**Field robot that straddles a crop row**

**Who and why**
- Vegetable growers who are short of hands. It carries harvest crates or a sprayer along the bed, so nobody has to.
- A start-up sells it and wants the first robots working on farms this season. Growers repair them with ordinary tools.

**What it is**
- A four-wheel, battery-electric robot that drives astride one row, with a flat load deck on top.

**Work**
- Payload 100 kg, at 4.5 km/h, for 3 hours on a charge.
- Climbs 15° fully loaded, and stands there when stopped.
- Crops 400 mm wide, with tops up to 350 mm above the furrow floor, pass beneath unharmed.
- Turns about in a headland 1.8 m wide.
- Finds its row by itself, also before the crop shows.

**Fits**
- Furrows 850 mm apart between centres, with floors 200 mm wide.
- Ordinary 4.00-7 tiller wheels, 400 mm across, four holes on a 100 mm circle.
- Crates of 600 × 400 mm; tools that bolt to M6 threads on a 100 mm grid.
- The dealers' 48 V chargers.

**Size and mass**
- At most 1,400 mm long and 1,100 mm wide, for a small trailer.
- Deck no higher than 850 mm, for loading by hand.
- 100 kg empty, so that two people can push it up a ramp.

**Surroundings and safety**
- Mud, rain, dust, sun and overhanging branches; IP54.
- Stops from either end and by radio. A dead robot can be pushed away.

**Making**
- 30 a year, at a middle price.
- Built by a small sheet-metal and machine shop. It cannot cut or grind gears, and there is no money for moulds or dies.

---

**1. What the ground does to it**

I expect 113 kg empty, so 213 kg loaded: 213 × 9.81 / 4 = 522 N on each wheel. On rough ground it can stand on two diagonal wheels, 1,045 N each, with a side force of 0.6 times that, 627 N. This case sizes most pieces between tyre and frame. On 15° it needs 541 N against the slope and about 200 N for rolling, 740 N in all. Electronics and their brackets are reckoned at 5 g, the antenna's mast at 100 N from a branch.

**2. Turning in 1.8 m: every wheel steers**

- Steering only the front wheels, to 45°, puts the outer one on a radius of √(1,720² + 860²) = 1,923 mm. That is a 3.8 m circle.
- Skid steering on this square stance drags each tyre sideways with 0.7 × 522 = 365 N. The drives give 285 N continuously, and the furrow would be torn up.
- Four wheels that steer by up to ±90°, here set at 56°, turn the robot on the spot in a circle of about 1.47 m.

Wheelbase and track are both 860 mm.

**3. The leg stands beside the tyre**

A steering axis above the tyre would avoid any offset. But the steering unit is about 100 mm high, and above a 400 mm tyre it lifts the leg's foot and all above it by about 140 mm. The deck would reach 900 mm, over the limit, unless the body hung lower and used up most of the spare height above the crop. So the axis runs 135 mm inboard of the tyre's middle. The price is that each pull of the wheel also turns the box.

**4. A stiff frame without a rocking axle**

A pivoted arch would keep four tyres on the ground, but adds bearings and stops. At walking speed I accept a rigid frame. On two wheels the climb then needs peak torque: 2 × 115 / 0.2 = 1,150 N against 740 N; the rated 570 N is too little.

Two arches carry the body, each a 90 × 60 × 5 mm tube in 6061 with legs of 8 mm 5083 cheeks. The legs are hollow for the cables, and a web closes each one above the conduit against twist. Two 60 × 60 × 5 mm cross tubes join the arches. With the whole diagonal load on one tube, 1,045 × 0.188 + 627 × 0.522 = 524 Nm gives about 30 MPa.

**5. Driving without blocking the row**

- A 400 W motor and a 50:1 reducer give 1.27 × 50 × 0.9 = 57 Nm, or 1,140 N from four wheels.
- With brake and encoder the motor is 124 mm long. In line with the axle, behind even a 60 mm reducer, it would narrow the passage to about 350 mm. A right-angle reducer lets it lie at 45° along the box's slanted underside.
- The axle runs in two 6205 bearings in a housing of its own, which keeps the wheel's load off the reducer. The outer one bears 1,045 × 48.5 / 35 + 627 × 200 / 35 = 5.0 kN, against 7.8 kN static.

**6. Steering against the offset**

- At rated pull the axis needs 285 × 0.135 = 38 Nm plus about 15 Nm of scrub, 53 Nm; at peak pull, with more scrub, about 100 Nm.
- A 150 W motor, a 30:1 planetary head and a 25:1 worm give 0.16 × 750 × 0.5 = 60 Nm, limited to 120 Nm at peak.
- The worm pair is a bought, matched set, since the shop cannot make gears. I estimate 610 MPa on its flanks at peak, with 660 allowed: too close for an estimate, so its maker must confirm it, or the limit come down towards 100 Nm.
- The worm does not lock safely, so the motor has a brake: 0.2 × 750 = 150 Nm.
- The spindle stands still under the leg and the box turns on two taper roller bearings. Below its collar the 28 mm spindle bears 1,045 × 0.135 + 627 × 0.352 = 362 Nm, or 179 MPa round the 14 mm hole drilled for its screw, and about 410 MPa in the R1 fillet. Tempered 42CrMo4 yields at 750 MPa.
- A pin in an arc groove stops the box at 95°, before the cables are strained.

**7. A dry body under a flat deck**

A welded tray holds the motor drivers, with its floor as their heat sink. Two bent shells stand over it, and a 4 mm deck of 525 × 727 mm lies on a sponge gasket. It takes the crate and has closed M6 nuts on the 100 mm grid. Two 10 × 30 mm beams support it and leave room to lift the battery out between them.

**8. Finding the row, and stopping**

A stereo camera looks through the front window; a satellite receiver guides the robot before the crop shows. The antenna reaches 200 mm above the deck on a mast behind it.

The red button in front, the mushroom button behind and the radio each open both channels of a safety relay. It drops two contactors in series and all eight brakes. An outside 24 V pack releases the wheel brakes of a dead robot.

**Making 30 a year**

- Sheet parts: mostly 5052, laser-cut and bent, because this needs no special dies. Inside radii are at least the sheet's thickness.
- Frame and boxes: TIG-welded. Box plates start at 10 mm and are milled after welding, so that the drives sit on true faces.
- Housings and rings: 6061, turned or milled. The block under each leg is 7075.
- Spindle, axle and hub: turned steel. Bearing seats are ground, and the seal tracks on spindle and hub are hardened.
- Window frame: milled ASA, as a mould would never pay. Warmed by 40 °C it grows 390 × 0.00007 × 40 = 1.1 mm more than the shell, and with 0.3 mm of play at each end it would bind in hot sun. So its opening is 392 mm long, with 1 mm at each end.
- Bought: wheels, motors, reducers, worm sets, bearings, seals, battery and electronics, but for two circuit boards.

**Cables**

One 25 mm conduit runs from the tray through each leg to its box, with four leads, three to the motors and one to the steering's angle encoder. Full lock takes about 620 mm; each has at least 645 mm.

**Assembly and service**

1. Build each steering unit on the bench. Press on the worm's tail bearing while its head end is still open and stands on an anvil; later the force would go through the head bearing's balls.
2. Fit steering unit, lid, drive and axle to the box; plug in the leads and close the cover.
3. Screw the cross members into the tray and bolt the arches to them.
4. Offer up the four corners and tighten each M16 spindle screw from above, through a notch in the leg, before the conduit goes into the leg.
5. Fit drivers, battery, rails and shelves, then shells, doors, mast, deck and wheels.

The main and auxiliary fuses are behind the left door and the battery charges in place. Changing a driver means taking off deck, shell and shelf: workshop work.

**Check against the brief**

- Payload 100 kg: to be tested. Frame and deck are sized for it (a deck beam sees 491 × 124 / 1,500 = 41 MPa of 240), but the leg welds are not proven.
- Speed: not shown. 60 rpm × 1.257 m = 4.5 km/h leaves nothing for slip and the tyre's squash; the motor must run above its rated 3,000 rpm, if its maker allows that.
- 3 hours: to be tested. 1,440 Wh at about 450 W gives 3.2 h; soft soil takes more.
- 15°: met on four wheels where the soil grips (740 / 2,018 N, a friction of 0.37); on two, only at peak torque, and how long the motors bear that has to be worked out. The brakes hold 650 N on two wheels, against 541 N.
- Crop: met, 427 mm under the tray's cable elbows for 350, and 497 mm between the boxes for 400. Up to 18° of steering leaves 400 mm.
- Headland: met, 1.47 of 1.8 m.
- Finding the row: to be tested.
- Furrows: met; the tyres stay 37 mm inside the furrow floor.
- Wheels, crate, tool grid: met, with four M10 studs on 100 mm, 525 × 727 mm of deck under 600 × 400 mm, and M6 nuts every 100 mm.
- Chargers: the pack is 48 V; plug and charging voltage are to be tested.
- Size: met, 1,260 × 988 mm of 1,400 × 1,100, deck 768 mm of 850 over its screws.
- Mass: missed. Body 26, battery 16, frame 18, boxes 29.5 and wheels 23.5 make 113 kg. I see no cheap way to save 13 kg: will the buyer take it if the robot climbs the ramp on its own motors?
- IP54, sun and branches: to be tested.
- Repair by growers: partly missed. Wheels and the fuses behind the door are easy to reach; a motor driver is not. Each driver must sit on a sealed plate of its own, screwed to the tray floor from below, and come out downward; the slack in its leads and the plate's cooling have to be worked out. The model doesn't have this plate yet, and must have it before release.
- Stops: provided, to be tested.
- Pushing a dead robot: partly missed. One that dies with its wheels turned can't be pushed straight: its worms need a way to be turned by hand.
- Price: not costed. First robots this season: not shown. Parts, hours and delivery times have to be quoted.

**Weak spots, all still open**

- The weld at the leg's foot sees an estimated 83 MPa, close to the yield of welded 5052. So cheeks and foot are 5083, which yields at about 125 MPa even when welded, 1.5 times as much as the 83. The weld is load-tested first; its life under repeated load has to be worked out and may ask for thicker, heavier cheeks.
- Steering has no slip clutch for a hard collision. The blow on worm and keys has to be reckoned; if they can't bear it, a clutch must go in.
- A load 300 mm high, ending 300 mm behind the middle, hides the sky ahead of the antenna up to 30°. The mast must grow by 100 mm, or the buyer agree to lower loads.

design.py (build123d, millimetres) builds the pieces and their assembly, and ends with product, the parts list, where each made piece names the folder of its shop programs. Its other words: bodies: what moves as one, the first standing still; joins: how the copies of a body hold; joints: a tree, each at 0 in the pose drawn; couples: gears, screws, belts and cables; rolls: how it runs on the floor; cables: drawn only; order: each copy with the way it comes from, and how far; show: about six seconds of the product at work; along: threaded on before the wire is fixed; carries: the load of its use; yearly: how many are made in a year; spec: the ratings, loads, sizes and flows of such a product; drives: what moves each axis; tools: tool points with their payload. Part 1 of 4:

FILE: design.py
"""Four-wheel row-straddling field robot: four steered and driven wheel boxes under two arches."""

from collections import defaultdict
from functools import cache
from math import atan2, cos, degrees, hypot, pi, radians, sin, sqrt, tan

from build123d import *


# Product frame: x to the robot's left, y to the rear, z up.
# Corner frame: u outward, v toward the middle of the robot, z up, from the ground under a steering axis.


def ring_of(count, circle, first=0):
    """Points evenly spaced on a bolt circle."""
    return [(circle / 2 * cos(radians(first + 360 * k / count)), circle / 2 * sin(radians(first + 360 * k / count))) for k in range(count)]


def corners(x, y, centre=(0, 0)):
    """The four points (±x, ±y) about a centre."""
    return [(centre[0] + a * x, centre[1] + b * y) for a, b in ((1, 1), (-1, 1), (-1, -1), (1, -1))]


# ---- Threads and standard parts
PITCH = {3: 0.5, 4: 0.7, 5: 0.8, 6: 1, 8: 1.25, 10: 1.5, 16: 2}
TAP_DRILL = {3: 2.5, 4: 3.3, 5: 4.2, 6: 5, 8: 6.8, 10: 8.5, 16: 14}
CLEAR = {3: 3.4, 4: 4.5, 5: 5.5, 6: 6.6, 8: 9, 10: 11, 16: 17.5}
SUNK_HEAD = 2.24  # ISO 10642 head, in diameters
FINE_PITCH, THREAD_RELIEF = 1.5, 2.3  # shaft threads, and how far their reliefs lie under size
SLIP, PRESS, LEAD_IN = 0.03, 0.08, 0.5  # taken off a sliding shaft, added to a pressed one; chamfer of seats
GRIP, TIGHT = 0.01, 0.02  # added to a bearing journal (k5); taken off a keyseat or a dowel hole
KEY_W, KEY_H, KEY_SEAT, KEYWAY_TO = 8, 7, 4, 15.8  # DIN 6885 on a 25 shaft
SHAFT_D, BEARING_D, INNER_RING_D = 25, 52, 33.6  # 6205 and 30205
CUP_SEAT, BALL_SEAT, JOURNAL = BEARING_D - 0.03, BEARING_D - GRIP, SHAFT_D + GRIP  # N7, K7 and k5
SEAL_BORE, SEAL_D, SEAL_W = 40, 52, 7  # DIN 3760
FILLET = 1  # at the shoulders of spindle and hub
CLINCH = {4: (5.4, 7.9, 2), 6: (8.7, 11, 11)}  # shank, body, height
NUT_M, NUT_H, WASHER_T = 20, 10, 3  # thin lock nut and ISO 7089 washer
GASKET_T, GASKET_GAP, GASKET_STOP_D = 2, 1.4, 6  # sponge, squeezed by 30 % down to a ring at each screw

# ---- Stance
STEER_X, STEER_Y, AXLE_Z, WHEEL_U = 295, 430, 200, 135
STEER_RANGE, STEER_STOP = 90, 95

# ---- Wheel: (radius, distance from the tyre's middle)
TYRE_D, BEAD_D, RIM_D, RIM_HALF, TYRE_WALL = 400, 178, 206, 38, 6
CARCASS = [(RIM_D / 2, RIM_HALF), (119, 51), (142, 57), (174, 42), (186, 0)]
LUGS = 11  # on each side
MOULD_SEAM = (1, 2)  # height, width
LUG_ROWS = [(-8, 200, 180, 0, 16), (10, 199, 180, 6.5, 18), (26, 194, 175, 11.5, 15), (42, 187, 164, 15, 15), (52, 179, 150, 16.5, 16), (58, 168, 140, 17.5, 17)]  # across, top, root, sweep, width
DISH_W, DISH_T, WELL_R = 20, 3, 72
STUDS, PILOT_D, KNURL_D, STUD_L = ring_of(4, 100, 45), 60, 12, 25  # 4 x M10 wheel mount
VALVE_R, VALVE_D = 80, 8
DISC_D, DISC_T, DISC_NOTCH = 218, 2, 18
PILLAR_L, PILLAR_D, PILLAR_FOOT, PILLAR_THREAD, PILLARS = 22, 12, 3, 5, ring_of(4, 128, 20)
STUD_D, STUD_BASE_D, STUD_BASE, STUD_NECK, STUD_BARB = 8, 20, 1.5, 6, 0.6

# ---- Arch
LEG_W, LEG_L = 60, 94
CHEEK_T, ARCH_T, CROWN_T, WEB_V, WEB_R, DRAIN_D, DRIVER_NOTCH = 8, 5, 5, 48, 8, 8, 28
CROWN_HALF, CROWN_Z, CROWN_H = 230, 476, 90
BLOCK_Z, BLOCK_T, FOOT_T = 362, 18, 12
FOOT_Z = BLOCK_Z + BLOCK_T
LEG_Z = FOOT_Z + FOOT_T
KNEE_Z, KNEE_R, ARCH_SLOPE, HAM_Z, HAM_R = 486, 56, 18, 422, 20
KNEE_RUN = KNEE_R * tan(radians(90 - ARCH_SLOPE) / 2)
CROSS_Y, CROSS_Z, ACCESS_D = 130, 522, 16
CROWN_BOLTS = corners(20, 18)
CROWN_DOWELS = [(s * CROSS_Y, CROSS_Z - CROWN_Z - CROWN_H / 2) for s in (-1, 1)]
CROWN_HOLES = [(a + y, b + z) for a, b in CROWN_DOWELS for y, z in CROWN_BOLTS]
BLOCK_BOLTS, BLOCK_SINK = corners(18, 39), 6.5
STOP_R, STOP_D, STOP_GROOVE, STOP_DEPTH, STOP_L, STOP_FOOT = 32, 8, 9, 13, 32, 12

# ---- Wheel box
BOX_IN, BOX_OUT, BOX_FRONT, BOX_END = -44, 70, -49, 160
BOX_LOW, BOX_KNEE, BOX_TOP, BOX_SLANT, BEVEL_Z = 150, 287, 361, 48, 187
PLATE_T, LID_T, BAND_T, BAND_R, COVER_T, LIP = 8, 8, 3, 4, 2, 14
LEDGE_T, LEDGE_W, LID_GAP, LID_TAPE_T, BEVEL_STOCK, DRIP = 6, 13, 2, 3, 8, 3
PLATE_U, LID_Z, BAND_U = BOX_OUT - PLATE_T, BOX_TOP - LID_T, BOX_IN + COVER_T + GASKET_GAP
PLATE_STOCK, SEAT_DEPTH, SEAT_MARGIN, MILLED_R = 10, 0.5, 4, 11
SEAT_U = PLATE_U + SEAT_DEPTH
BOX_HEEL = BOX_END - (BOX_KNEE - BOX_LOW) / tan(radians(BOX_SLANT))
LEDGE_Z = BEVEL_Z + 3
FRONT_SCREWS = [(-40, 318), (-38, 266), (-38, 210), (-40, 198)]
REAR_SCREWS = [(151, 309), (68, 200)]
LID_SCREW = (52, BOX_TOP - LID_T / 2)
COVER_SCREWS = [*FRONT_SCREWS, *REAR_SCREWS, LID_SCREW]
LID_EDGE_SCREWS = [(v, LID_SCREW[1]) for v in (60, 104, 148)]
ELBOW_U, ELBOW_Z, ELBOW_M, ELBOW_HOLE = 8, 265, 25, 25.5
ELBOW_DROP, ELBOW_R, ELBOW_MOUTH, ELBOW_THREAD, ELBOW_BORE, CONDUIT_D = 38, 22, 52, 11, 20, 25
INSERT_L, INSERT_TOP, PLUG_SQUEEZE = 8, 6, 0.6
LEADS = {"wheel": (7, (5, 0)), "wheel signal": (5, (-2, -5.5)), "steering": (5, (-2, 5.5)), "angle": (3.5, (-7, 0))}  # diameter, place in the conduit

# ---- Steering unit
WORM_Z, MODULE, TEETH, WORM_PITCH_D, FLANK, BACKLASH = 322, 2.5, 25, 22.5, 20, 0.15
WHEEL_PITCH_D, WORM_LEAD = MODULE * TEETH, pi * MODULE
WORM_U = (WHEEL_PITCH_D + WORM_PITCH_D) / 2
WORM_D, WORM_ROOT, WORM_NECK, WORM_HALF = WORM_PITCH_D + 2 * MODULE, WORM_PITCH_D - 2.5 * MODULE, 16, 15
WORM_BORE, HEAD_BEARING, TAIL_BEARING, SHIM_T = 32, (15, 32, 9), (12, 32, 10), 0.5
WORM_COLLAR, WORM_SOCKET, WORM_KEY_W, WORM_KEY_L, WORM_KEYWAY_TO = (19, 22), (8, 22), 3, 18, 5.4
WHEEL_D, FACE_W, WHEEL_HUB_D, WHEEL_HUB_L = 70, 20, 44, 29
UPPER_TAPER, LOWER_TAPER = (28, 16, 16, 12), (25, 16.25, 15, 13)  # 320/28 and 30205: bore; width over all, of the cone, of the cup
UPPER_SEAT_Z, WHEEL_SPACER, WHEEL_SPACER_L = 336, (33, 28.1), 3
CAVITY_TOP = UPPER_SEAT_Z - WHEEL_SPACER_L
STACK_Z = CAVITY_TOP - WHEEL_HUB_L - WHEEL_SPACER_L
COLLAR_Z, LOCK_Z = UPPER_SEAT_Z + UPPER_TAPER[1], STACK_Z - SHIM_T - LOWER_TAPER[2]
LOWER_SEAT_Z = LOCK_Z + LOWER_TAPER[1]
HOUSING_HALF, HOUSING_Z, CAVITY_D, SHOULDER_D = 35, 292, 72, 45
HOUSING_SIDE = [(21, HOUSING_HALF, MILLED_R), (7, 43, 20), (-21, 43, 8), (-40, 14, 20)]
RING_Z, RING_TOP, RING_SCREWS, RING_EAR = 287, 305, ring_of(4, 60.5, 45), 6
RING_BOLTS = [(u, side * v) for u, v in ((31, 29), (-17, 37.5)) for side in (1, -1)]
SPINDLE_END, SPINDLE_TOP, SPIGOT_D, KING_SCREW, KING_THREAD, KING_WASHER = 277, FOOT_Z - 0.5, 30, (16, 40), 25, (17, 40, 6)
WHEEL_KEY, BLOCK_KEYSEAT, BLOCK_KEY_L = (CAVITY_TOP - WHEEL_HUB_L / 2, 28), (BLOCK_Z + 13.5, 20), 14  # middle, length
FELT, FELT_GROOVE = (42, 52, 5), 3
MAGNET_D, MAGNET_T, HOLDER_D, HOLDER_NOSE, HOLDER_L = 6, 3, 16, 10, 4
CAP_FLANGE_D, CAP_FLANGE, CAP_D, CAP_ROOM, CAP_Z, CAP_FLOOR, CAP_PILOT, CAGE_ROOM = 69, 6, 48, 42, 270, 5, 1.5, (49, 3)
SENSOR_SCREWS, SENSOR_T, SENSOR_NOSE = [(11, 0), (-11, 0)], 9, 12
LID_SCREWS = ring_of(4, 68, 45)
HOUSING_SCREWS, HOUSING_DOWELS, DOWEL_DEPTH = corners(15, 23.5, (0, 322.5)), [(0, 346), (0, 299)], 10
FLANGE_W, FLANGE_H, FLANGE_T, END_CAP_T, FLANGE_SCREWS = 36, 60, 8, 6, [(0, 23.5), (0, -23.5)]
GEARHEAD_D, GEARHEAD_PILOT, GEARHEAD_SCREWS = 38, 22, ring_of(4, 30, 45)
GEARHEAD_L, STEER_MOTOR_L, STEER_BRAKE_L, STEER_ENCODER_L, STEER_PLUG = 38, 50, 15, 9, 77

# ---- Wheel drive
MOTOR_TILT, MOTOR_U, MOTOR_FACE, DRIVE_RATIO = 45, -9, 48, 50
MOTOR_W, MOTOR_L, BRAKE_L, ENCODER_L, MOTOR_PILOT, MOTOR_SHAFT = 60, 80, 28, 16, 50, 14  # 60 frame servo
MOTOR_SCREWS, MOTOR_PLUG = ring_of(4, 70, 45), (8, 11, 54)
REDUCER_D, REDUCER_PILOT, REDUCER_BORE_L, REDUCER_SCREWS = 64, 40, 46, ring_of(4, 54)
TAIL_D, TAIL_U, TAIL_KEY, TAIL_KEY_W, TAIL_KEY_SEAT = 20, 18, (43, 45), 6, 3.5
CARRIER_FLANGE_D, CARRIER_FLANGE_T, CARRIER_D, CARRIER_SPIGOT, CARRIER_THROAT = 96, 8, 68, 4, 34
CARRIER_SCREWS, SEAL_CAP_SCREWS = ring_of(6, 82, 30), ring_of(4, 60)
AXLE_COLLAR_D, INNER_BEARING_U, BALL_W, SPACER_L = 32, 79, 15, 20
INNER_SPACER, OUTER_SPACER = (32, 25.2), (51.8, 46)
HUB_U = INNER_BEARING_U + 2 * BALL_W + SPACER_L
SEAL_CAP_SPIGOT, SEAL_CAP_T, SEAL_CAP_THROAT, END_FLOAT = 1.9, 8, 46, 0.1
CARRIER_END = HUB_U + END_FLOAT + SEAL_CAP_SPIGOT
HUB_D, HUB_T, HUB_PILOT, HUB_SPACER_L, V_RING, V_RING_STRETCH = 122, 8, 8, 2, (50, 9), 2
HUB_FACE = WHEEL_U + DISH_W
HUB_END = HUB_FACE + HUB_PILOT
HUB_KEY, AXLE_END = (HUB_U + 17, WHEEL_KEY[1]), HUB_END + 15

# ---- Body
SHELL_X, SHELL_Y, SHELL_R, SHELL_Z, SHELL_TOP, SHELL_T = 266, 367, 58, 567, 763, 2
TRAY_X, TRAY_Y, TRAY_R, TRAY_Z, TRAY_TOP, TRAY_T, WALL_T, TRIM_Z = 257, 357, 49, 483, 585, 3, 2, 556
FLOOR_Z = TRAY_Z + TRAY_T
TRAY_ELBOW, ELBOW_YAW, SLACK_YAW, BUTTON_Z, BUTTON_HOLE = (163, 22), 25, 60, 522, 16.2
TRAY_DRAINS, TRAY_DRAIN_D = [(0, -335), (0, 335)], 10
CROSS_W, CROSS_WALL, UPRIGHT_T, TRAY_PLAY, FRAME_DOWEL = 60, 5, 12, 1, (8, 30)
PAD_X, CROSS_TOP = TRAY_X - WALL_T - TRAY_PLAY, CROSS_Z + CROSS_W / 2
UPRIGHT_X, PAD_T = PAD_X - UPRIGHT_T, STEER_X - LEG_W / 2 - PAD_X
PAD, PAD_STOCK, PAD_SEAL_W, PAD_SEAL_T = (60, 54, 5), 12, 6, 12
TRAY_BOLTS = corners(PAD_X - UPRIGHT_T / 2, CROSS_Y)
DECK_T, DECK_GAP, RAIL_W, RAIL_H, RAIL_HALF, RAIL_GAP = 4, 1.3, 10, 20, 275, 0.5
RAIL_TOP = SHELL_TOP - DECK_T
DECK_Z = RAIL_TOP + GASKET_GAP
DECK_TOP, DECK_THREAD = DECK_Z + DECK_T, 13
TAPE_W, TRIM_SQUEEZE, KNOB_L, DOOR_SEAL_W, DOOR_SEAL_T, DOOR_SEAL_BEAD, SILL_SEAL = 10, 2, 10, 16, 4, 0.8, (230, 17, 8.5)
TOP_RAIL_Z, LOW_RAIL_Z, RAIL_X, END_RAIL_Y = RAIL_TOP - RAIL_H / 2, 596, SHELL_X - SHELL_T - RAIL_W / 2, SHELL_Y - SHELL_T - RAIL_W / 2
RAIL_SCREW_Y, BEAM_Y, BEAM_H = (135, 151), 115, 30
DECK_SIDE_Y, DECK_CORNER_Y, DECK_END_X, DECK_BEAM_X = (-190, -65, 65, 190), 298, (-180, -60, 60, 180), (-150, 150)
DECK_NUTS = [(x, y) for x in (-100, 0, 100) for y in (-250, -150, -50, 50, 150, 250)]  # 100 grid for tools
DOOR_FRONT, DOOR_REAR, DOOR_Z, SEAM, EAR_W, EAR_Z = -109, 96, 603, 1, 25, 584
FRONT_SHELL_Y, REAR_SHELL_Y, SILL_Y, END_SCREW_X, KNOB_Y = (-288, -262, -117), (104, 262, 288), (-69, 71), 144, -98
HINGE_Z, HINGE_H, HINGE_LEAF, HINGE_T, KNUCKLE_D, DOOR_SWING = 683, 64, 30, 2, 8, 100
HINGE_Y, HINGE_SCREWS = DOOR_REAR + SEAM / 2, [(20, z) for z in (-22, 0, 22)]
HANDLE_AT, HANDLE_SPAN = (-7, 622), 128
VENT_AT, VENT_D, VENT_T, VENT_SCREWS = (-7, 714), 34, 8, corners(20, 18)
WINDOW_Z, BEZEL, WINDOW, BEZEL_PROUD = 689, (390, 48, 13), (370, 32, 5), 3
PANE, BEZEL_T, PANE_T, MASK_T = (414, 68, 4), 4, 3, 2
PANE_HOLE = 4.5  # pane and bezel grow more than the shell, and slide round their M3 screws
WINDOW_SCREWS = [(x, z) for x in (-200, -69, 69, 200) for z in (-28, 28)]
LAMP_X, LAMP_Z, LAMP_D, LAMP_FLANGE, LAMP_SCREWS = 172, 623, 48, 7, corners(24, 24)
CAMERA, CAMERA_BASE, CAMERA_Y = (200, 34, 33), 140, -354

# ---- Inside the body
BATTERY, CRADLE_Z, CRADLE_T, CRADLE_R, CRADLE_HALF, CRADLE_WING = (280, 182, 210), 503, 3, 4, 93, 132
BATTERY_Z, GRIP_X, GRIP_SIZE = CRADLE_Z + CRADLE_T, 48, (16, 130, 38)
STRAP_X, STRAP_W, STRAP_T, CRADLE_SCREW_Y, STRAP_PAD, STRAP_GAP = 90, 40, 2, 120, (160, 5), 3.5
SHELF_Z, SHELF_T, SHELF_Y, SHELF_X, SHELF_FLANGE = LOW_RAIL_Z + RAIL_H / 2, 2, (165, 320), 262, (250, 18)
SHELF_TOP, SHELF_SCREW_Y, GROMMET_Y, GROMMET_HOLE = SHELF_Z + SHELF_T, (190, 245), 200, 40
BRACKET_W, BRACKET_T, BRACKET_FOOT, BRACKET_SCREWS, CAMERA_SCREW_X = 70, 3, -285, [(-22, -297), (22, -297)], 20
DRIVER, DRIVER_AT, DRIVER_SCREWS = (150, 97, 30), (95, 255), corners(66, 40)
RESISTOR, RESISTOR_AT, RESISTOR_SCREWS, RESISTOR_SOCKET = (60, 150, 15), (212, 255), [(0, -60), (0, 60)], (0, -65)
FUSE_SHELF_X, FUSE_SHELF_W = 210, 60
CRADLE_HOLES = [(side * x, CROSS_Y - CRADLE_SCREW_Y) for x in (STRAP_X, FUSE_SHELF_X) for side in (-1, 1)]
SEAL_WASHER_T, SEAL_WASHER_GAP = 1.2, 1  # under the drivers' screws and every panel fitting
PLUG, EAR_T, BOARD_T, STANDOFF_L, STANDOFF_D = 10, 2, 1.6, 10, 4.2
# Bought units on the shelves: where, size, screws in the base plate, sockets on top.
UNITS = {
    "Computer": ((-165, -245), (150, 100, 45), corners(60, 55), [(x, 32) for x in (-45, -15, 15, 45)]),
    "Satellite receiver": ((208, -282), (60, 44, 22), [(-35, 0), (35, 0)], [(-12, 0), (12, 0)]),
    "Radio receiver": ((208, -205), (60, 44, 22), [(-35, 0), (35, 0)], [(-18, 0), (18, 0), (0, 10)]),
    "Contactor": ((212, 203), (70, 44, 55), [(0, -27), (0, 27)], [(13, 0), (-13, 0), (0, -15)]),
    "Contactor 2": ((125, 203), (70, 44, 55), [(0, -27), (0, 27)], [(13, 0), (-13, 0), (0, -15)]),
    "Brake chopper": ((175, 275), (100, 50, 30), [(-56, 0), (56, 0)], [(-40, 16), (-40, -2), (0, -16), (30, -16)]),
    "Main fuse": ((223, 18), (30, 80, 26), [(0, -45), (0, 45)], [(0, -28), (0, 28)]),
    "Auxiliary fuse": ((193, 18), (22, 70, 20), [(0, -40), (0, 40)], [(0, 25), (0, -25)]),
    "Converter 24 V": ((-130, 205), (74, 56, 30), [(-42, 0), (42, 0)], [(26, -14), (26, 14), (0, 14), (-26, 0)]),
    "Converter 12 V": ((-130, 280), (74, 56, 30), [(-42, 0), (42, 0)], [(0, 14), (26, -14), (-26, -14)]),
    "Safety relay": ((-215, 245), (45, 100, 40), [(0, -55), (0, 55)], [(x, y) for x in (-10, 10) for y in (-36, -12, 12, 36)]),
}
# Made boards: where, size, sockets.
POWER_AT, POWER_SIZE = (0, 272), (160, 84)
POWER_SOCKETS = {"J1": (66, 16), "J2": (66, -16), "J3": (39, -20), "J4": (13, -20), "J5": (-13, -20), "J6": (-39, -20), "J7": (-68, -16)}
BRANCHES, BUS_EDGE, FUSE_PEG = ("J3", "J4", "J5", "J6"), 9, 2.4
CONTROL_AT, CONTROL_SIZE = (110, -250), (100, 76)
CONTROL_SOCKETS = {"J1": (-30, 30), "J2": (-12, 30), "J3": (8, 30), "J4": (28, 30), "J5": (-30, -30), "J6": (-12, -30), "J7": (8, -30), "J8": (28, -30)}
BOARD_INSET, BOARD_Z = 5, SHELF_Z + STANDOFF_L
# Rear panel: where, hole.
ISOLATOR, STOP_BUTTON, CHARGE_SOCKET = ((150, 700), 53), ((0, 705), 22.3), ((-115, 700), 24.2)
RESET_BUTTON, RELEASE_BUTTON, RELEASE_SOCKET = ((60, 712), BUTTON_HOLE), ((-60, 712), BUTTON_HOLE), ((-60, 672), BUTTON_HOLE)
ISOLATOR_W, ISOLATOR_T, ISOLATOR_SCREWS, ISOLATOR_STUD, PANEL_DEPTH = 69, 4, corners(27, 27), (15, 15), 36  # a stud's place and length
# The antenna's mast stands behind the deck, clear of the load.
MAST_AT, MAST_D, MAST_BORE, MAST_R, MAST_REACH, MAST_RISE = (-180, 722), 20, 16, 60, 100, 215
MAST_FOOT, MAST_FOOT_T, MAST_PLATE_D, MAST_PLATE_T = (48, 70, 6), 6, 90, 3
MAST_SCREWS = corners(16, TOP_RAIL_Z - MAST_AT[1])
ANTENNA, ANTENNA_SCREWS, ANTENNA_SOCKETS, COAX_D = (84, 24), ring_of(4, 72, 45), [(-4, 0), (4, 0)], 3
MAST_Y = SHELL_Y + MAST_FOOT_T
ANTENNA_AT, ANTENNA_Z = (MAST_AT[0], MAST_Y + MAST_REACH), MAST_AT[1] + MAST_RISE + MAST_PLATE_T


# ======== Sketches and features

CUT = Mode.SUBTRACT
FLAT, SIDE, FRONT, ORIGIN = Plane.XY, Plane.YZ, Plane.XZ, [(0, 0)]


def outline(plane, points):
    """A closed outline through (x, y) or (x, y, corner radius)."""
    with BuildSketch() as sketch:
        Polygon(*[p[:2] for p in points], align=None)
        for x, y, radius in (p for p in points if len(p) > 2 and p[2]):
            fillet(sketch.vertices().sort_by_distance((x, y, 0))[0], radius)
    return plane * sketch.sketch


def oblong(width, height, radius=0, centre=(0, 0)):
    return [(*p, radius) for p in corners(width / 2, height / 2, centre)]


def slab(plane, points, thickness, mode=Mode.ADD):
    """Extrudes an outline along its plane's normal."""
    extrude(outline(plane, points), thickness, dir=plane.z_dir, mode=mode)


def bosses(plane, points, d, height, mode=Mode.ADD):
    with BuildSketch(plane) as sketch:
        with Locations(*points):
            Circle(d / 2)
    extrude(sketch.sketch, height, dir=plane.z_dir, mode=mode)


def holes(plane, points, d, depth):
    """Plain holes along the plane's normal."""
    bosses(plane, points, d, depth, CUT)


def slots(plane, points, length, width, depth, angle=0, mode=CUT):
    with BuildSketch(plane) as sketch:
        with Locations(*points):
            SlotOverall(length, width, rotation=angle)
    extrude(sketch.sketch, depth, dir=plane.z_dir, mode=mode)


def hexagon(plane, flats, height, mode=Mode.ADD):
    slab(plane, ring_of(6, flats / cos(radians(30))), height, mode)


def turned(profile, plane=FLAT, mode=Mode.ADD):
    """Revolves (radius, height) points about the plane's normal."""
    revolve(outline(Plane(plane.origin, plane.x_dir, -plane.y_dir), profile), Axis(plane.origin, plane.z_dir), mode=mode)


def shaped_holes(plane, points, profile):
    for point in points:
        turned(profile, Plane(plane.from_local_coords(point), plane.x_dir, plane.z_dir), CUT)


def drilled_depth(m, thread):
    return thread + 3 * PITCH[m]


def tapped(plane, points, m, thread):
    """Blind tapped holes, with the tap drill's run-out; a negative thread length goes against the normal."""
    way, core, deep = (1 if thread > 0 else -1), TAP_DRILL[m] / 2, drilled_depth(m, abs(thread))
    shaped_holes(plane, points, [(r, way * z) for r, z in ((0, 0), (m / 2, 0), (m / 2, abs(thread)), (core, abs(thread)), (core, deep), (0, deep + 0.6 * core))])


def reamed(plane, points, d, depth):
    """Blind reamed holes against the plane's normal; the drill goes 1 deeper."""
    core = round(d - 0.2, 1) / 2
    shaped_holes(plane, points, [(0, 0), (d / 2, 0), (d / 2, -depth), (core, -depth), (core, -depth - 1), (0, -depth - 1 - 0.6 * core)])


def countersunk(plane, points, m, depth):
    """Clearance holes for ISO 10642 screws, sunk at the plane."""
    head, shank = SUNK_HEAD * m / 2, CLEAR[m] / 2
    shaped_holes(plane, points, [(0, 0), (head, 0), (shank, (head - shank) * (1 if depth > 0 else -1)), (shank, depth), (0, depth)])


def keyseat(shaft_d, middle, length, width=KEY_W, depth=KEY_SEAT, side=1):
    """A round-ended keyseat on the +X (or -X) side of a shaft along Z."""
    slots(SIDE.offset(side * (shaft_d / 2 - depth)), [(0, middle)], length, width - TIGHT, side * (depth + 1), 90)


def keyway_to(shaft_d):
    return KEYWAY_TO + (shaft_d - SHAFT_D) / 2


def keyway(low, high, width=KEY_W, reach=KEYWAY_TO):
    slab(FLAT.offset(low), oblong(reach, width, centre=(reach / 2, 0)), high - low, CUT)


def bent(path, thickness, radius):
    """The section of a bent sheet: path is one face, and the metal lies to its left."""
    ways = [atan2(b[1] - a[1], b[0] - a[0]) for a, b in zip(path, path[1:])]
    near, far = [], []
    for k, (x, y) in enumerate(path):
        before, after = ways[max(k - 1, 0)], ways[min(k, len(ways) - 1)]
        turn = (after - before + pi) % (2 * pi) - pi
        reach, normal = thickness / cos(turn / 2), before + turn / 2 + pi / 2
        near.append((x, y, turn and radius + thickness * (turn > 0)))
        far.append((x + reach * cos(normal), y + reach * sin(normal), turn and radius + thickness * (turn < 0)))
    return near + far[::-1]


def fold(plane, a, b, angle, thickness, radius):
    """Bends the sheet on a plane up along its edge a-b (metal to the left). Gives the plane of the flange: origin at b, y away from the bend."""
    start, end = plane.from_local_coords(b), plane.from_local_coords(a)
    along = (end - start).normalized()
    axis = Axis(start + plane.z_dir * (thickness + radius), along)
    length = (end - start).length
    revolve(outline(Plane(start, along, along.cross(plane.z_dir)), [(0, 0), (length, 0), (length, thickness), (0, thickness)]), axis, angle)
    normal = plane.z_dir.rotate(axis, angle)
    return Plane(axis.position - normal * (thickness + radius), along, normal)


def setback(angle, outer_radius):
    return outer_radius * tan(radians(angle) / 2)


def other_hand(maker):
    """The mirror image of a wheel box piece, for the other diagonal of the robot."""
    shape = maker()
    with BuildPart() as part:
        add(shape)
        mirror(about=FRONT, mode=Mode.REPLACE)
    return part.part


# ======== Arches


def make_crown():
    """Stock tube; the bolts bear on its inner wall and are reached through the outer one."""
    with BuildPart() as part:
        Box(LEG_W, 2 * CROWN_HALF, CROWN_H)
        Box(LEG_W - 2 * CROWN_T, 2 * CROWN_HALF, CROWN_H - 2 * CROWN_T, mode=CUT)
        holes(FLAT, [(0, -CROSS_Y), (0, CROSS_Y)], ACCESS_D, -CROWN_H / 2)  # water and a dropped screw come out
        holes(SIDE, CROWN_DOWELS, FRAME_DOWEL[0] + SLIP, -LEG_W / 2)
        holes(SIDE, CROWN_HOLES, ACCESS_D, LEG_W / 2)
        holes(SIDE, CROWN_HOLES, CLEAR[8], -LEG_W / 2)
    return part.part


def make_cheek():
    """Welded to the foot from outside, through its whole thickness and round its open rear edge"""
    reach = STEER_Y - CROWN_HALF
    with BuildPart() as part:
        slab(FLAT, [(-LEG_L / 2, 0), (LEG_L / 2, 0), (LEG_L / 2, HAM_Z - LEG_Z, HAM_R), (reach, CROWN_Z - LEG_Z), (reach, CROWN_Z + CROWN_H - LEG_Z), (-LEG_L / 2, KNEE_Z - LEG_Z, KNEE_R)], CHEEK_T)
    return part.part


BACK_RISE, BACK_RUN = CROWN_Z + CROWN_H - KNEE_Z, STEER_Y - CROWN_HALF + LEG_L / 2


def make_back_strip():
    """Closes the top of a leg from the knee to the crown."""
    slope = hypot(BACK_RISE, BACK_RUN)
    length, axis = slope - KNEE_RUN - ARCH_T * BACK_RISE / BACK_RUN, LEG_L / 2 * slope / BACK_RUN - KNEE_RUN
    with BuildPart() as part:
        slab(FLAT, oblong(length, LEG_W - 2 * CHEEK_T, centre=(length / 2, 0)), ARCH_T)
        slots(FLAT, ORIGIN, 2 * axis + DRIVER_NOTCH, DRIVER_NOTCH, ARCH_T)  # the spindle's screw and its driver come straight down
    return part.part


def make_shin_strip():
    """Closes the leg below the knee, where the conduit comes out."""
    length = KNEE_Z - KNEE_RUN - LEG_Z
    with BuildPart() as part:
        slab(FLAT, oblong(length, LEG_W - 2 * CHEEK_T, centre=(length / 2, 0)), ARCH_T)
    return part.part


def make_leg_web():
    """Closes the leg to a box above the conduit, against the twist from the overhung wheel"""
    reach, width = STEER_Y - CROWN_HALF - WEB_V, LEG_W - 2 * CHEEK_T
    rise = KNEE_Z + ((WEB_V + LEG_L / 2) * BACK_RISE - ARCH_T * hypot(BACK_RISE, BACK_RUN)) / BACK_RUN - CROWN_Z
    with BuildPart() as part:
        slab(SIDE.offset(-width / 2), bent([(0, rise), (0, 0), (reach, 0)], ARCH_T, WEB_R), width)
        holes(FLAT, [(0, reach - 2 * DRAIN_D)], DRAIN_D, ARCH_T)
    return part.part


def make_foot():
    with BuildPart() as part:
        slab(FLAT, oblong(LEG_W, LEG_L), FOOT_T)
        holes(FLAT, ORIGIN, CLEAR[KING_SCREW[0]], FOOT_T)
        holes(FLAT, BLOCK_BOLTS, 6, FOOT_T)
    return part.part


STOP_SWEEP = STEER_STOP - degrees((STOP_GROOVE - STOP_D) / 2 / STOP_R)


def make_joint_block():
    with BuildPart() as part:
        slab(FLAT, oblong(LEG_W, LEG_L, 1), BLOCK_T)
        with BuildSketch():
            with BuildLine(mode=Mode.PRIVATE):
                track = CenterArc((0, 0), STOP_R, 180 - STOP_SWEEP, 2 * STOP_SWEEP)
            SlotArc(track, STOP_GROOVE)
        extrude(amount=STOP_DEPTH, mode=CUT)
        turned([(0, 0), (SPIGOT_D / 2 + FILLET, 0), (SPIGOT_D / 2, FILLET), (SPIGOT_D / 2, BLOCK_T), (0, BLOCK_T)], mode=CUT)
        turned([(FELT[0] / 2, 0), (FELT[1] / 2, 0), (FELT[1] / 2, FELT_GROOVE), (FELT[0] / 2, FELT_GROOVE)], mode=CUT)
        keyway(0, BLOCK_T, reach=keyway_to(SPIGOT_D))
        holes(FLAT, BLOCK_BOLTS, CLEAR[6], BLOCK_T)
        holes(FLAT, BLOCK_BOLTS, CLEAR[10], BLOCK_SINK)
    return part.part


# ======== Wheel box, in the corner frame


def slant_v(z, inset=0):
    """Where the box's slanted underside, moved inward by inset, is at height z."""
    return BOX_HEEL + (z - BOX_LOW) / tan(radians(BOX_SLANT)) - inset / sin(radians(BOX_SLANT))


def knee(inset, radius=0):
    return (BOX_END - inset, BOX_KNEE + setback(90 - BOX_SLANT, inset), radius)


def on_axle(points):
    return [(v, AXLE_Z + z) for v, z in points]


PLATE_OUTLINE = [(BOX_FRONT, BOX_LOW, BAND_R + BAND_T), (BOX_HEEL, BOX_LOW, BAND_R + BAND_T), knee(0, BAND_R + BAND_T), (BOX_END, BOX_TOP), (BOX_FRONT, BOX_TOP)]
LID_FRONT, LID_END = BOX_FRONT + BAND_T + LID_GAP, BOX_END - BAND_T - LID_GAP
LID_OUTLINE = [(BAND_U, LID_FRONT), (PLATE_U, LID_FRONT), (PLATE_U, LID_END), (BAND_U, LID_END)]
# Under the steering housing and beside its gearmotor: width, height, corner, middle
STEERING_SEATS = [(2 * (HOUSING_HALF + SEAT_MARGIN), LID_Z - HOUSING_Z + 2 * SEAT_MARGIN, MILLED_R, (0, (LID_Z + HOUSING_Z) / 2)), (116, 24, MILLED_R, (82, WORM_Z))]


def plate_blank(thickness):
    with BuildPart() as part:
        slab(SIDE.offset(PLATE_U), PLATE_OUTLINE, thickness)
    return part.part


@cache
def make_box_plate_a():
    """The outer wall of the box, which carries both drives. Its outer face and the seats inside are milled after welding."""
    inside, outside = SIDE.offset(PLATE_U), SIDE.offset(BOX_OUT)
    pilot, blank = REDUCER_PILOT / 2, plate_blank(PLATE_T)
    with BuildPart() as part:
        add(blank)
        holes(inside, [(0, AXLE_Z)], REDUCER_D + SEAT_MARGIN, SEAT_DEPTH)
        for seat in STEERING_SEATS:
            slab(inside, oblong(*seat), SEAT_DEPTH, CUT)
        shaped_holes(inside, [(0, AXLE_Z)], [(0, 0), (pilot, 0), (pilot, PLATE_T - LEAD_IN), (pilot + LEAD_IN, PLATE_T), (0, PLATE_T)])
        countersunk(outside, on_axle(REDUCER_SCREWS), 5, -PLATE_T)
        holes(inside, on_axle(CARRIER_SCREWS), 6, PLATE_T)
        countersunk(outside, HOUSING_SCREWS, 6, -PLATE_T)
        holes(inside, HOUSING_DOWELS, 6, PLATE_T)
        holes(inside, LID_EDGE_SCREWS, CLEAR[4], PLATE_T)
    return part.part


def make_box_plate_b():
    return other_hand(make_box_plate_a)


BAND_BEVEL = BOX_IN + BEVEL_Z + sqrt(2) * (BAND_U - BOX_IN)  # u + z on the band's bevelled edge


@cache
def bent_band():
    """End walls and underside in one strip, with stock on its bevelled edge."""
    bend_r, width, bevel = BAND_R + BAND_T, PLATE_U - BAND_U, BAND_BEVEL - BEVEL_STOCK
    low_u, crease_z = bevel - BOX_LOW, bevel - BAND_U
    toe, heel = BOX_FRONT + bend_r, BOX_HEEL - setback(BOX_SLANT, bend_r)
    slope = (BOX_KNEE - BOX_LOW) / sin(radians(BOX_SLANT)) - setback(BOX_SLANT, bend_r) - setback(90 - BOX_SLANT, bend_r)
    with BuildPart() as part:
        sole = FLAT.offset(BOX_LOW)
        slab(sole, [(low_u, toe), (PLATE_U, toe), (PLATE_U, heel), (low_u, heel)], BAND_T)
        front = fold(sole, (low_u, toe), (PLATE_U, toe), 90, BAND_T, BAND_R)
        z0 = front.origin.Z
        slab(front, [(0, 0), (PLATE_U - low_u, 0), (width, crease_z - z0), (width, BOX_TOP - z0), (0, BOX_TOP - z0)], BAND_T)
        holes(front, [(PLATE_U - ELBOW_U, ELBOW_Z - z0)], ELBOW_HOLE, BAND_T)
        slant = fold(sole, (PLATE_U, heel), (low_u, heel), BOX_SLANT, BAND_T, BAND_R)
        inner, outer = BAND_U - low_u, PLATE_U - low_u
        slab(slant, [(0, 0), (outer, 0), (outer, slope), (inner, slope), (inner, (crease_z - slant.origin.Z) / sin(radians(BOX_SLANT)))], BAND_T)
        end = fold(slant, (outer, slope), (inner, slope), 90 - BOX_SLANT, BAND_T, BAND_R)
        slab(end, [(0, 0), (width, 0), (width, BOX_TOP - end.origin.Z), (0, BOX_TOP - end.origin.Z)], BAND_T)
    return part.part


@cache
def make_box_band_a():
    """The bevelled edge is milled flat as the gasket's seat"""
    with BuildPart() as part:
        add(bent_band())
        split(bisect_by=Plane((BAND_BEVEL - BOX_LOW, 0, BOX_LOW), z_dir=(1, 0, 1)))
    return part.part


def make_box_band_b():
    return other_hand(make_box_band_a)


def make_front_ledge():
    """Welded inside the band as the seat of the cover"""
    v = BOX_FRONT + BAND_T
    with BuildPart() as part:
        slab(FLAT, [(v, LEDGE_Z), (v + LEDGE_W, LEDGE_Z), (v + LEDGE_W, LID_Z), (v, LID_Z)], LEDGE_T)
        holes(FLAT, FRONT_SCREWS, 4, LEDGE_T)
    return part.part


def make_rear_ledge():
    """Follows the slanted end of the band"""
    inset = BAND_T + LEDGE_W
    with BuildPart() as part:
        slab(FLAT, [(slant_v(LEDGE_Z, inset), LEDGE_Z, 1), (slant_v(LEDGE_Z, BAND_T), LEDGE_Z), knee(BAND_T, BAND_R), (BOX_END - BAND_T, LID_Z), (BOX_END - inset, LID_Z), knee(inset, BAND_R)], LEDGE_T)
        holes(FLAT, REAR_SCREWS, 4, LEDGE_T)
    return part.part


@cache
def make_box_lid_a():
    """Ties the steering housing to the plate, and holds the steering seal and the stop pin."""
    under, top = FLAT.offset(LID_Z), FLAT.offset(BOX_TOP)
    seat, lip = SEAL_D / 2, LID_T - SEAL_W
    with BuildPart() as part:
        slab(under, LID_OUTLINE, LID_T)
        turned([(0, 0), (SEAL_CAP_THROAT / 2, 0), (SEAL_CAP_THROAT / 2, lip), (seat, lip), (seat, LID_T - LEAD_IN), (seat + LEAD_IN, LID_T), (0, LID_T)], under, CUT)
        countersunk(top, LID_SCREWS, 5, -LID_T)
        holes(under, [(-STOP_R, 0)], STOP_D - TIGHT, LID_T)
        tapped(SIDE.offset(PLATE_U), LID_EDGE_SCREWS, 4, -10)
        tapped(SIDE.offset(BAND_U), [LID_SCREW], 4, 10)
    return part.part


def make_box_lid_b():
    return other_hand(make_box_lid_a)


BEVEL_L = (BEVEL_Z - BOX_LOW) * sqrt(2) + DRIP  # the cover runs on over the band's lower edge
LIP_INSET = COVER_T - 0.5  # where the lips' bends begin, inside the band's outer face


@cache
def make_box_cover_a():
    """Inner cover with a bevelled foot; lips turn over the band on three sides."""
    t, face = COVER_T, SIDE.offset(BOX_IN)
    front, crease, tall = BOX_FRONT + LIP_INSET, BEVEL_Z + setback(45, 2 * t), LIP - 2 * t
    heel, (end, knee_z, _) = (slant_v(crease, LIP_INSET), crease), knee(LIP_INSET)
    along = lambda s: (heel[0] + s * cos(radians(BOX_SLANT)), crease + s * sin(radians(BOX_SLANT)))
    slope = hypot(end - heel[0], knee_z - crease)
    with BuildPart() as part:
        slab(face, [(front, crease), heel, (end, knee_z), (end, BOX_TOP), (front, BOX_TOP)], t)
        for a, b in (((front, BOX_TOP), (front, crease + 5)), ((end, knee_z + 2), (end, BOX_TOP)), (along(6), along(slope - 2))):
            length = hypot(b[0] - a[0], b[1] - a[1])
            slab(fold(face, a, b, 90, t, t), oblong(length, tall, centre=(length / 2, tall / 2)), t)
        bevel = fold(face, (front, crease), (heel[0] - 1, crease), 45, t, t)
        wide, long = heel[0] - 1 - front, BEVEL_L - setback(45, 2 * t)
        slab(bevel, [(0, 0), (wide, 0), (wide, long), (wide + front - BOX_HEEL, long)], t)
        length = long - 13
        slab(fold(bevel, (wide, 5), (wide, 5 + length), 90, t, t), oblong(length, tall, centre=(length / 2, tall / 2)), t)
        holes(face, COVER_SCREWS, CLEAR[4], t)
    return part.part


def make_box_cover_b():
    return other_hand(make_box_cover_a)


@cache
def make_box_gasket_a():
    """EPDM sponge under the cover"""
    t, face = GASKET_T, SIDE.offset(BOX_IN + COVER_T)
    crease = BEVEL_Z + setback(45, COVER_T) + setback(45, 2 * t)
    front, heel, inset = BOX_FRONT + LIP_INSET, slant_v(crease, LIP_INSET), BAND_T + LEDGE_W
    with BuildPart() as part:
        slab(face, [(front, crease), (heel, crease), knee(LIP_INSET), (BOX_END - LIP_INSET, BOX_TOP), (front, BOX_TOP)], t)
        slab(face, [(BOX_FRONT + inset, crease + 8, 4), (slant_v(crease + 8, inset), crease + 8, 4), knee(inset, 4), (BOX_END - inset, LID_Z - 2, 4), (BOX_FRONT + inset, LID_Z - 2, 4)], t, CUT)
        bevel = fold(face, (front, crease), (heel - 1, crease), 45, t, t)
        wide, long = heel - 1 - front, BEVEL_L - setback(45, COVER_T) - setback(45, 2 * t)
        slab(bevel, [(0, 0), (wide, 0), (wide, long), (wide + front - BOX_HEEL, long)], t)
        holes(face, COVER_SCREWS, GASKET_STOP_D, t)
    return part.part


def make_box_gasket_b():
    return other_hand(make_box_gasket_a)


# ======== Steering unit


def housing_plan(end, radius=0):
    side = [(end, HOUSING_HALF, radius), *HOUSING_SIDE]
    return side + [(u, -v, r) for u, v, r in side[::-1]]


def make_steering_housing():
    """In the corner frame. Alike on both ends, so that the worm goes in from either; packed with worm gear grease for life"""
    h, c = HOUSING_HALF, LEAD_IN
    cavity, shoulder, seat = CAVITY_D / 2, SHOULDER_D / 2, CUP_SEAT / 2
    with BuildPart() as part:
        slab(FLAT.offset(HOUSING_Z), housing_plan(SEAT_U), LID_Z - HOUSING_Z)
        turned([(0, HOUSING_Z), (cavity + c, HOUSING_Z), (cavity, HOUSING_Z + c), (cavity, CAVITY_TOP), (shoulder, CAVITY_TOP), (shoulder, UPPER_SEAT_Z), (seat, UPPER_SEAT_Z), (seat, LID_Z - c), (seat + c, LID_Z), (0, LID_Z)], mode=CUT)
        bore = WORM_BORE / 2
        shaped_holes(FRONT, [(WORM_U, WORM_Z)], [(0, -h), (bore + c, -h), (bore, c - h), (bore, h - c), (bore + c, h), (0, h)])
        for way in (1, -1):
            tapped(FRONT.offset(way * h), [(WORM_U + u, WORM_Z + z) for u, z in FLANGE_SCREWS], 5, -way * 12)
        tapped(FLAT.offset(LID_Z), LID_SCREWS, 5, -10)
        tapped(FLAT.offset(HOUSING_Z), RING_BOLTS, 4, 13)
        tapped(SIDE.offset(SEAT_U), HOUSING_SCREWS, 6, -14)
        reamed(SIDE.offset(SEAT_U), HOUSING_DOWELS, 6 - TIGHT, DOWEL_DEPTH)
        reamed(FLAT.offset(LID_Z), [(-STOP_R, 0)], STOP_D + SLIP, STOP_FOOT)
    return part.part


RING_T, RING_H, RING_R = HOUSING_Z - RING_Z, RING_TOP - RING_Z, (CAVITY_D - SLIP) / 2
RING_PLAN = housing_plan(RING_BOLTS[0][0] + RING_EAR, RING_EAR)
RING_OUTSIDE = [(RING_R, RING_T), (RING_R, RING_H - LEAD_IN), (RING_R - LEAD_IN, RING_H)]
RING_INSIDE = [(CUP_SEAT / 2 + LEAD_IN, 0), (CUP_SEAT / 2, LEAD_IN), (CUP_SEAT / 2, LOWER_SEAT_Z - RING_Z), (SHOULDER_D / 2, LOWER_SEAT_Z - RING_Z), (SHOULDER_D / 2, RING_H)]


def make_bearing_ring():
    """Carries the lower cup, and unscrews to free the worm wheel; the preload draws its flange onto the housing"""
    with BuildPart() as part:
        slab(FLAT, RING_PLAN, RING_T)
        turned([(0, RING_T), *RING_OUTSIDE, (0, RING_H)])
        turned([(0, 0), *RING_INSIDE, (0, RING_H)], mode=CUT)
        countersunk(FLAT, RING_BOLTS, 4, RING_T)
        tapped(FLAT, RING_SCREWS, 3, 10)
    return part.part


CAP_H, CAP_PILOT_R = RING_Z - CAP_Z, (BEARING_D - 0.1) / 2
CAP_OUTSIDE = [
    (CAP_D / 2 - 1, 0), (CAP_D / 2, 1), (CAP_D / 2, CAP_H - CAP_FLANGE), (CAP_FLANGE_D / 2, CAP_H - CAP_FLANGE), (CAP_FLANGE_D / 2, CAP_H),
    (CAP_PILOT_R, CAP_H), (CAP_PILOT_R, CAP_H + CAP_PILOT - 0.3), (CAP_PILOT_R - 0.3, CAP_H + CAP_PILOT)]
CAP_INSIDE = [
    (SENSOR_NOSE / 2, 0), (SENSOR_NOSE / 2, CAP_FLOOR), (CAP_ROOM / 2, CAP_FLOOR), (CAP_ROOM / 2, CAP_H - CAGE_ROOM[1]),
    (CAGE_ROOM[0] / 2, CAP_H - CAGE_ROOM[1]), (CAGE_ROOM[0] / 2, CAP_H + CAP_PILOT)]


def make_sensor_cap():
    """Closes the housing and centres the angle encoder under the magnet; its recess leaves the bearing's cage free"""
    with BuildPart() as part:
        turned(CAP_OUTSIDE + CAP_INSIDE[::-1])
        holes(FLAT.offset(CAP_H), RING_SCREWS, CLEAR[3], -CAP_FLANGE)
        holes(FLAT, SENSOR_SCREWS, 3, CAP_FLOOR)
    return part.part


HOLDER_R = (HOLDER_D - 0.1) / 2
HOLDER_OUTSIDE = [(HOLDER_NOSE / 2, -HOLDER_L), (HOLDER_NOSE / 2, 0), (HOLDER_R, 0), (HOLDER_R, HOLDER_L - LEAD_IN), (HOLDER_R - LEAD_IN, HOLDER_L)]


def make_magnet_holder():
    """Aluminium: it keeps the encoder's magnet 5 from the spindle's steel on every side"""
    with BuildPart() as part:
        turned([(0, -HOLDER_L), *HOLDER_OUTSIDE, (0, HOLDER_L)])
        holes(FLAT.offset(-HOLDER_L), ORIGIN, MAGNET_D + 0.1, MAGNET_T)
    return part.part


def threaded_end(m, tip, thread_end, shoulder):
    """Profile of a fine thread from its tip to the shoulder behind its relief."""
    way, neck = (1 if thread_end > tip else -1), (m - THREAD_RELIEF) / 2
    return [(m / 2 - 1.2, tip), (m / 2, tip + way * 1.2), (m / 2, thread_end), (neck, thread_end), (neck, shoulder)]


UPPER_D = UPPER_TAPER[0]
CONE_SEAT, WHEEL_SEAT, UPPER_JOURNAL, BLOCK_SEAT = SHAFT_D - TIGHT, UPPER_D - TIGHT, UPPER_D + GRIP, SPIGOT_D - TIGHT  # g6, g6, k5, g6
SPINDLE_LOWER = [(r, z - BLOCK_Z, *corner) for r, z, *corner in (
    *threaded_end(SHAFT_D, SPINDLE_END, LOCK_Z - 1, LOCK_Z + 1.5), (CONE_SEAT / 2, LOCK_Z + 1.5), (CONE_SEAT / 2, STACK_Z + LEAD_IN), (WHEEL_SEAT / 2, STACK_Z + 1.5), (WHEEL_SEAT / 2, UPPER_SEAT_Z - 1),
    (UPPER_JOURNAL / 2, UPPER_SEAT_Z), (UPPER_JOURNAL / 2, COLLAR_Z, FILLET), (SEAL_BORE / 2, COLLAR_Z))]
SPINDLE_UPPER = [(r, z - BLOCK_Z, *corner) for r, z, *corner in (
    (BLOCK_SEAT / 2 - 1, SPINDLE_TOP), (BLOCK_SEAT / 2, SPINDLE_TOP - 1), (BLOCK_SEAT / 2, BLOCK_Z, FILLET), (SEAL_BORE / 2 - LEAD_IN, BLOCK_Z), (SEAL_BORE / 2, BLOCK_Z - 1))]


def make_spindle():
    """Stands still under the leg; the box turns on it. Quenched and tempered bar; the collar's rim is hardened as the seal's track"""
    # 363 Nm on two diagonal wheels is 180 MPa under the collar and 410 in its fillet, against a yield of 750.
    # The M16 screw, at 190 Nm, clamps collar, block and foot with 70 kN, which keeps them shut to 570 Nm.
    with BuildPart() as part:
        turned([(0, SPINDLE_END - BLOCK_Z), *SPINDLE_LOWER, *SPINDLE_UPPER[::-1], (0, SPINDLE_TOP - BLOCK_Z)])
        for d, (middle, length) in ((UPPER_D, WHEEL_KEY), (SPIGOT_D, BLOCK_KEYSEAT)):
            keyseat(d, middle - BLOCK_Z, length)
        holes(FLAT.offset(SPINDLE_END - BLOCK_Z), ORIGIN, HOLDER_D, HOLDER_L)
        tapped(FLAT.offset(SPINDLE_TOP - BLOCK_Z), ORIGIN, KING_SCREW[0], -KING_THREAD)
    return part.part


def spacer_ring(d, bore, length):
    with BuildPart() as part:
        Cylinder(d / 2, length)
        Hole(bore / 2)
    return part.part


def make_wheel_spacer():
    """Between the worm wheel and each cone. The shim that sets 0.03 of preload lies right behind the lower cone, which slides off"""
    return spacer_ring(*WHEEL_SPACER, WHEEL_SPACER_L)

def thread_half(radius):
    """Half the thickness of the worm's thread."""
    return WORM_LEAD / 4 - (radius - WORM_PITCH_D / 2) * tan(radians(FLANK))


HOB_R = WORM_PITCH_D / 2 + 1.25 * MODULE


def flank_point(z, r, side):
    """The furthest that the thread sweeps to one side at this height and radius of the wheel, as the two roll together."""
    swept = []
    for turn in (radians(k / 4) for k in range(-180, 181)):
        depth = WORM_U - r * cos(turn)
        if hypot(depth, z) <= HOB_R:
            along = WORM_LEAD * atan2(z, depth) / (2 * pi) + side * (thread_half(hypot(depth, z)) + BACKLASH / 2)
            swept.append(turn - (r * sin(turn) - along) / (WHEEL_PITCH_D / 2))
    angle = max(swept) if side > 0 else min(swept)
    return (r * cos(angle), r * sin(angle))


def tooth_gap(z):
    root, rim = WORM_U - sqrt(HOB_R**2 - z**2) + 0.3, WHEEL_D / 2 + 0.2
    radii = [root + (rim - root) * share for share in (0, 0.15, 0.4, 0.7, 1)]
    with BuildSketch() as sketch:
        with BuildLine():
            near, far = [flank_point(z, r, -1) for r in radii], [flank_point(z, r, 1) for r in radii[::-1]]
            Spline(*near)
            Polyline(near[-1], (WORM_U, 0), far[0])
            Spline(*far)
            Line(far[-1], near[0])
        make_face()
    return FLAT.offset(z) * sketch.sketch


def make_worm_wheel():
    """Throated, so that it meets the worm along lines; a gap lies on +X. Sold as a matched set with the worm"""
    top = CAVITY_TOP - WORM_Z
    low, bore = top - WHEEL_HUB_L, UPPER_D / 2
    sections = [tooth_gap(k * (FACE_W + 1) / 6) for k in range(-3, 4)]
    with BuildPart() as gap:
        loft(sections)
    with BuildPart() as part:
        with PolarLocations(0, 1, 180 / TEETH):
            Cylinder(WHEEL_D / 2, FACE_W)
            Torus(WORM_U, WORM_PITCH_D / 2 - MODULE, mode=CUT)
        with PolarLocations(0, TEETH):
            add(gap.part, mode=CUT)
        bosses(FLAT.offset(low), ORIGIN, WHEEL_HUB_D, WHEEL_HUB_L)
        turned([(0, low), (bore, low), (bore, top - LEAD_IN), (bore + LEAD_IN, top), (0, top)], mode=CUT)
        keyway(low, top, reach=keyway_to(UPPER_D))
    return part.part


WORM_TAIL, HEAD_SEAT = SHIM_T - HOUSING_HALF, HOUSING_HALF - HEAD_BEARING[2]
TAIL_SEAT = WORM_TAIL + TAIL_BEARING[2]
HEAD_JOURNAL, TAIL_JOURNAL = HEAD_BEARING[0] + GRIP, TAIL_BEARING[0] + GRIP
WORM_PROFILE = [
    (TAIL_JOURNAL / 2 - LEAD_IN, WORM_TAIL), (TAIL_JOURNAL / 2, WORM_TAIL + LEAD_IN), (TAIL_JOURNAL / 2, TAIL_SEAT), (WORM_NECK / 2, TAIL_SEAT), (WORM_NECK / 2, -WORM_HALF), (WORM_D / 2, -WORM_HALF),
    (WORM_D / 2, WORM_HALF), (WORM_NECK / 2, WORM_HALF), (WORM_NECK / 2, WORM_COLLAR[1]), (WORM_COLLAR[0] / 2, WORM_COLLAR[1]),
    (WORM_COLLAR[0] / 2, HEAD_SEAT), (HEAD_JOURNAL / 2, HEAD_SEAT), (HEAD_JOURNAL / 2, HOUSING_HALF - LEAD_IN), (HEAD_JOURNAL / 2 - LEAD_IN, HOUSING_HALF)]


def make_worm():
    """One right-hand start, with a groove on +X at its middle. The gearhead's keyed shaft goes into its end"""
    socket, deep = WORM_SOCKET[0] / 2, HOUSING_HALF - WORM_SOCKET[1]
    root, out = WORM_ROOT / 2, WORM_D / 2 + 0.5
    groove = outline(FRONT, [(r, side * (WORM_LEAD / 2 - thread_half(r))) for r, side in ((root, -1), (out, -1), (out, 1), (root, 1))])
    with BuildPart() as one_turn:
        with BuildLine() as path:
            Helix(WORM_LEAD, WORM_LEAD, WORM_PITCH_D / 2)
        sweep(groove, path.line, is_frenet=True)
    with BuildPart() as part:
        turned([(0, WORM_TAIL), *WORM_PROFILE, (socket + 1, HOUSING_HALF), (socket, HOUSING_HALF - 1), (socket, deep), (0, deep)])
        for k in range(-3, 3):
            with Locations((0, 0, k * WORM_LEAD)):
                add(one_turn.part, mode=CUT)
        keyway(deep, HOUSING_HALF, WORM_KEY_W, WORM_KEYWAY_TO)
    return part.part


def make_worm_flange():
    """Carries the gearmotor and takes the worm's thrust"""
    with BuildPart() as part:
        slab(FLAT, oblong(FLANGE_W, FLANGE_H, 4), FLANGE_T)
        holes(FLAT, ORIGIN, GEARHEAD_PILOT, FLANGE_T)
        countersunk(FLAT, GEARHEAD_SCREWS, 3, FLANGE_T)
        holes(FLAT, FLANGE_SCREWS, CLEAR[5], FLANGE_T)
    return part.part


def make_worm_cap():
    """Preloads the worm's bearings through a shim"""
    with BuildPart() as part:
        slab(FLAT, oblong(FLANGE_W, FLANGE_H, 4), END_CAP_T)
        countersunk(FLAT.offset(END_CAP_T), FLANGE_SCREWS, 5, -END_CAP_T)
    return part.part


# ======== Axle unit; heights are u, counted from the box's outer face

CARRIER_L, CARRIER_SEAT = CARRIER_END - BOX_OUT, INNER_BEARING_U - BOX_OUT
CARRIER_OUTSIDE = [
    (REDUCER_PILOT / 2 - LEAD_IN, -CARRIER_SPIGOT), ((REDUCER_PILOT - SLIP) / 2, LEAD_IN - CARRIER_SPIGOT), ((REDUCER_PILOT - SLIP) / 2, 0), (CARRIER_FLANGE_D / 2, 0),
    (CARRIER_FLANGE_D / 2, CARRIER_FLANGE_T), (CARRIER_D / 2 + 1, CARRIER_FLANGE_T), (CARRIER_D / 2, CARRIER_FLANGE_T + 1), (CARRIER_D / 2, CARRIER_L)]
CARRIER_INSIDE = [
    (CARRIER_THROAT / 2, -CARRIER_SPIGOT), (CARRIER_THROAT / 2, CARRIER_SEAT - 2), (SHOULDER_D / 2, CARRIER_SEAT - 2), (SHOULDER_D / 2, CARRIER_SEAT),
    (BALL_SEAT / 2, CARRIER_SEAT), (BALL_SEAT / 2, CARRIER_L - LEAD_IN), (BALL_SEAT / 2 + LEAD_IN, CARRIER_L)]


def make_axle_housing():
    with BuildPart() as part:
        turned(CARRIER_OUTSIDE + CARRIER_INSIDE[::-1])
        holes(FLAT, CARRIER_SCREWS, CLEAR[6], CARRIER_FLANGE_T)
        tapped(FLAT.offset(CARRIER_L), SEAL_CAP_SCREWS, 4, -10)
    return part.part


SEAL_CAP_OUTSIDE = [(BALL_SEAT / 2 - LEAD_IN, -SEAL_CAP_SPIGOT), ((BALL_SEAT - SLIP) / 2, LEAD_IN - SEAL_CAP_SPIGOT), ((BALL_SEAT - SLIP) / 2, 0), (CARRIER_D / 2, 0), (CARRIER_D / 2, SEAL_CAP_T)]
SEAL_CAP_INSIDE = [(SEAL_CAP_THROAT / 2, -SEAL_CAP_SPIGOT), (SEAL_CAP_THROAT / 2, SEAL_CAP_T - SEAL_W), (SEAL_D / 2, SEAL_CAP_T - SEAL_W), (SEAL_D / 2, SEAL_CAP_T - LEAD_IN), (SEAL_D / 2 + LEAD_IN, SEAL_CAP_T)]


def make_seal_cap():
    """Keeps the outer rings in and holds the wheel seal"""
    with BuildPart() as part:
        turned(SEAL_CAP_OUTSIDE + SEAL_CAP_INSIDE[::-1])
        holes(FLAT, SEAL_CAP_SCREWS, CLEAR[4], SEAL_CAP_T)
    return part.part


def make_inner_spacer():
    """Between the inner rings of the axle's bearings"""
    return spacer_ring(*INNER_SPACER, SPACER_L)


def make_outer_spacer():
    """Between their outer rings"""
    return spacer_ring(*OUTER_SPACER, SPACER_L)


def make_hub_spacer():
    """Lets the hub's wide boss bear on the inner ring alone"""
    return spacer_ring(*INNER_SPACER, HUB_SPACER_L)


AXLE_TAIL = [(r, u - BOX_OUT) for r, u in ((TAIL_D / 2 - 1, TAIL_U), ((TAIL_D - SLIP) / 2, TAIL_U + 1), ((TAIL_D - SLIP) / 2, BOX_OUT), (AXLE_COLLAR_D / 2, BOX_OUT))]
AXLE_NOSE = [(r, u - BOX_OUT) for r, u in (
    *threaded_end(NUT_M, AXLE_END, HUB_END + 2, HUB_END - 1), (SHAFT_D / 2 - LEAD_IN, HUB_END - 1), (JOURNAL / 2, HUB_END - 1.5), (JOURNAL / 2, INNER_BEARING_U), (AXLE_COLLAR_D / 2, INNER_BEARING_U))]
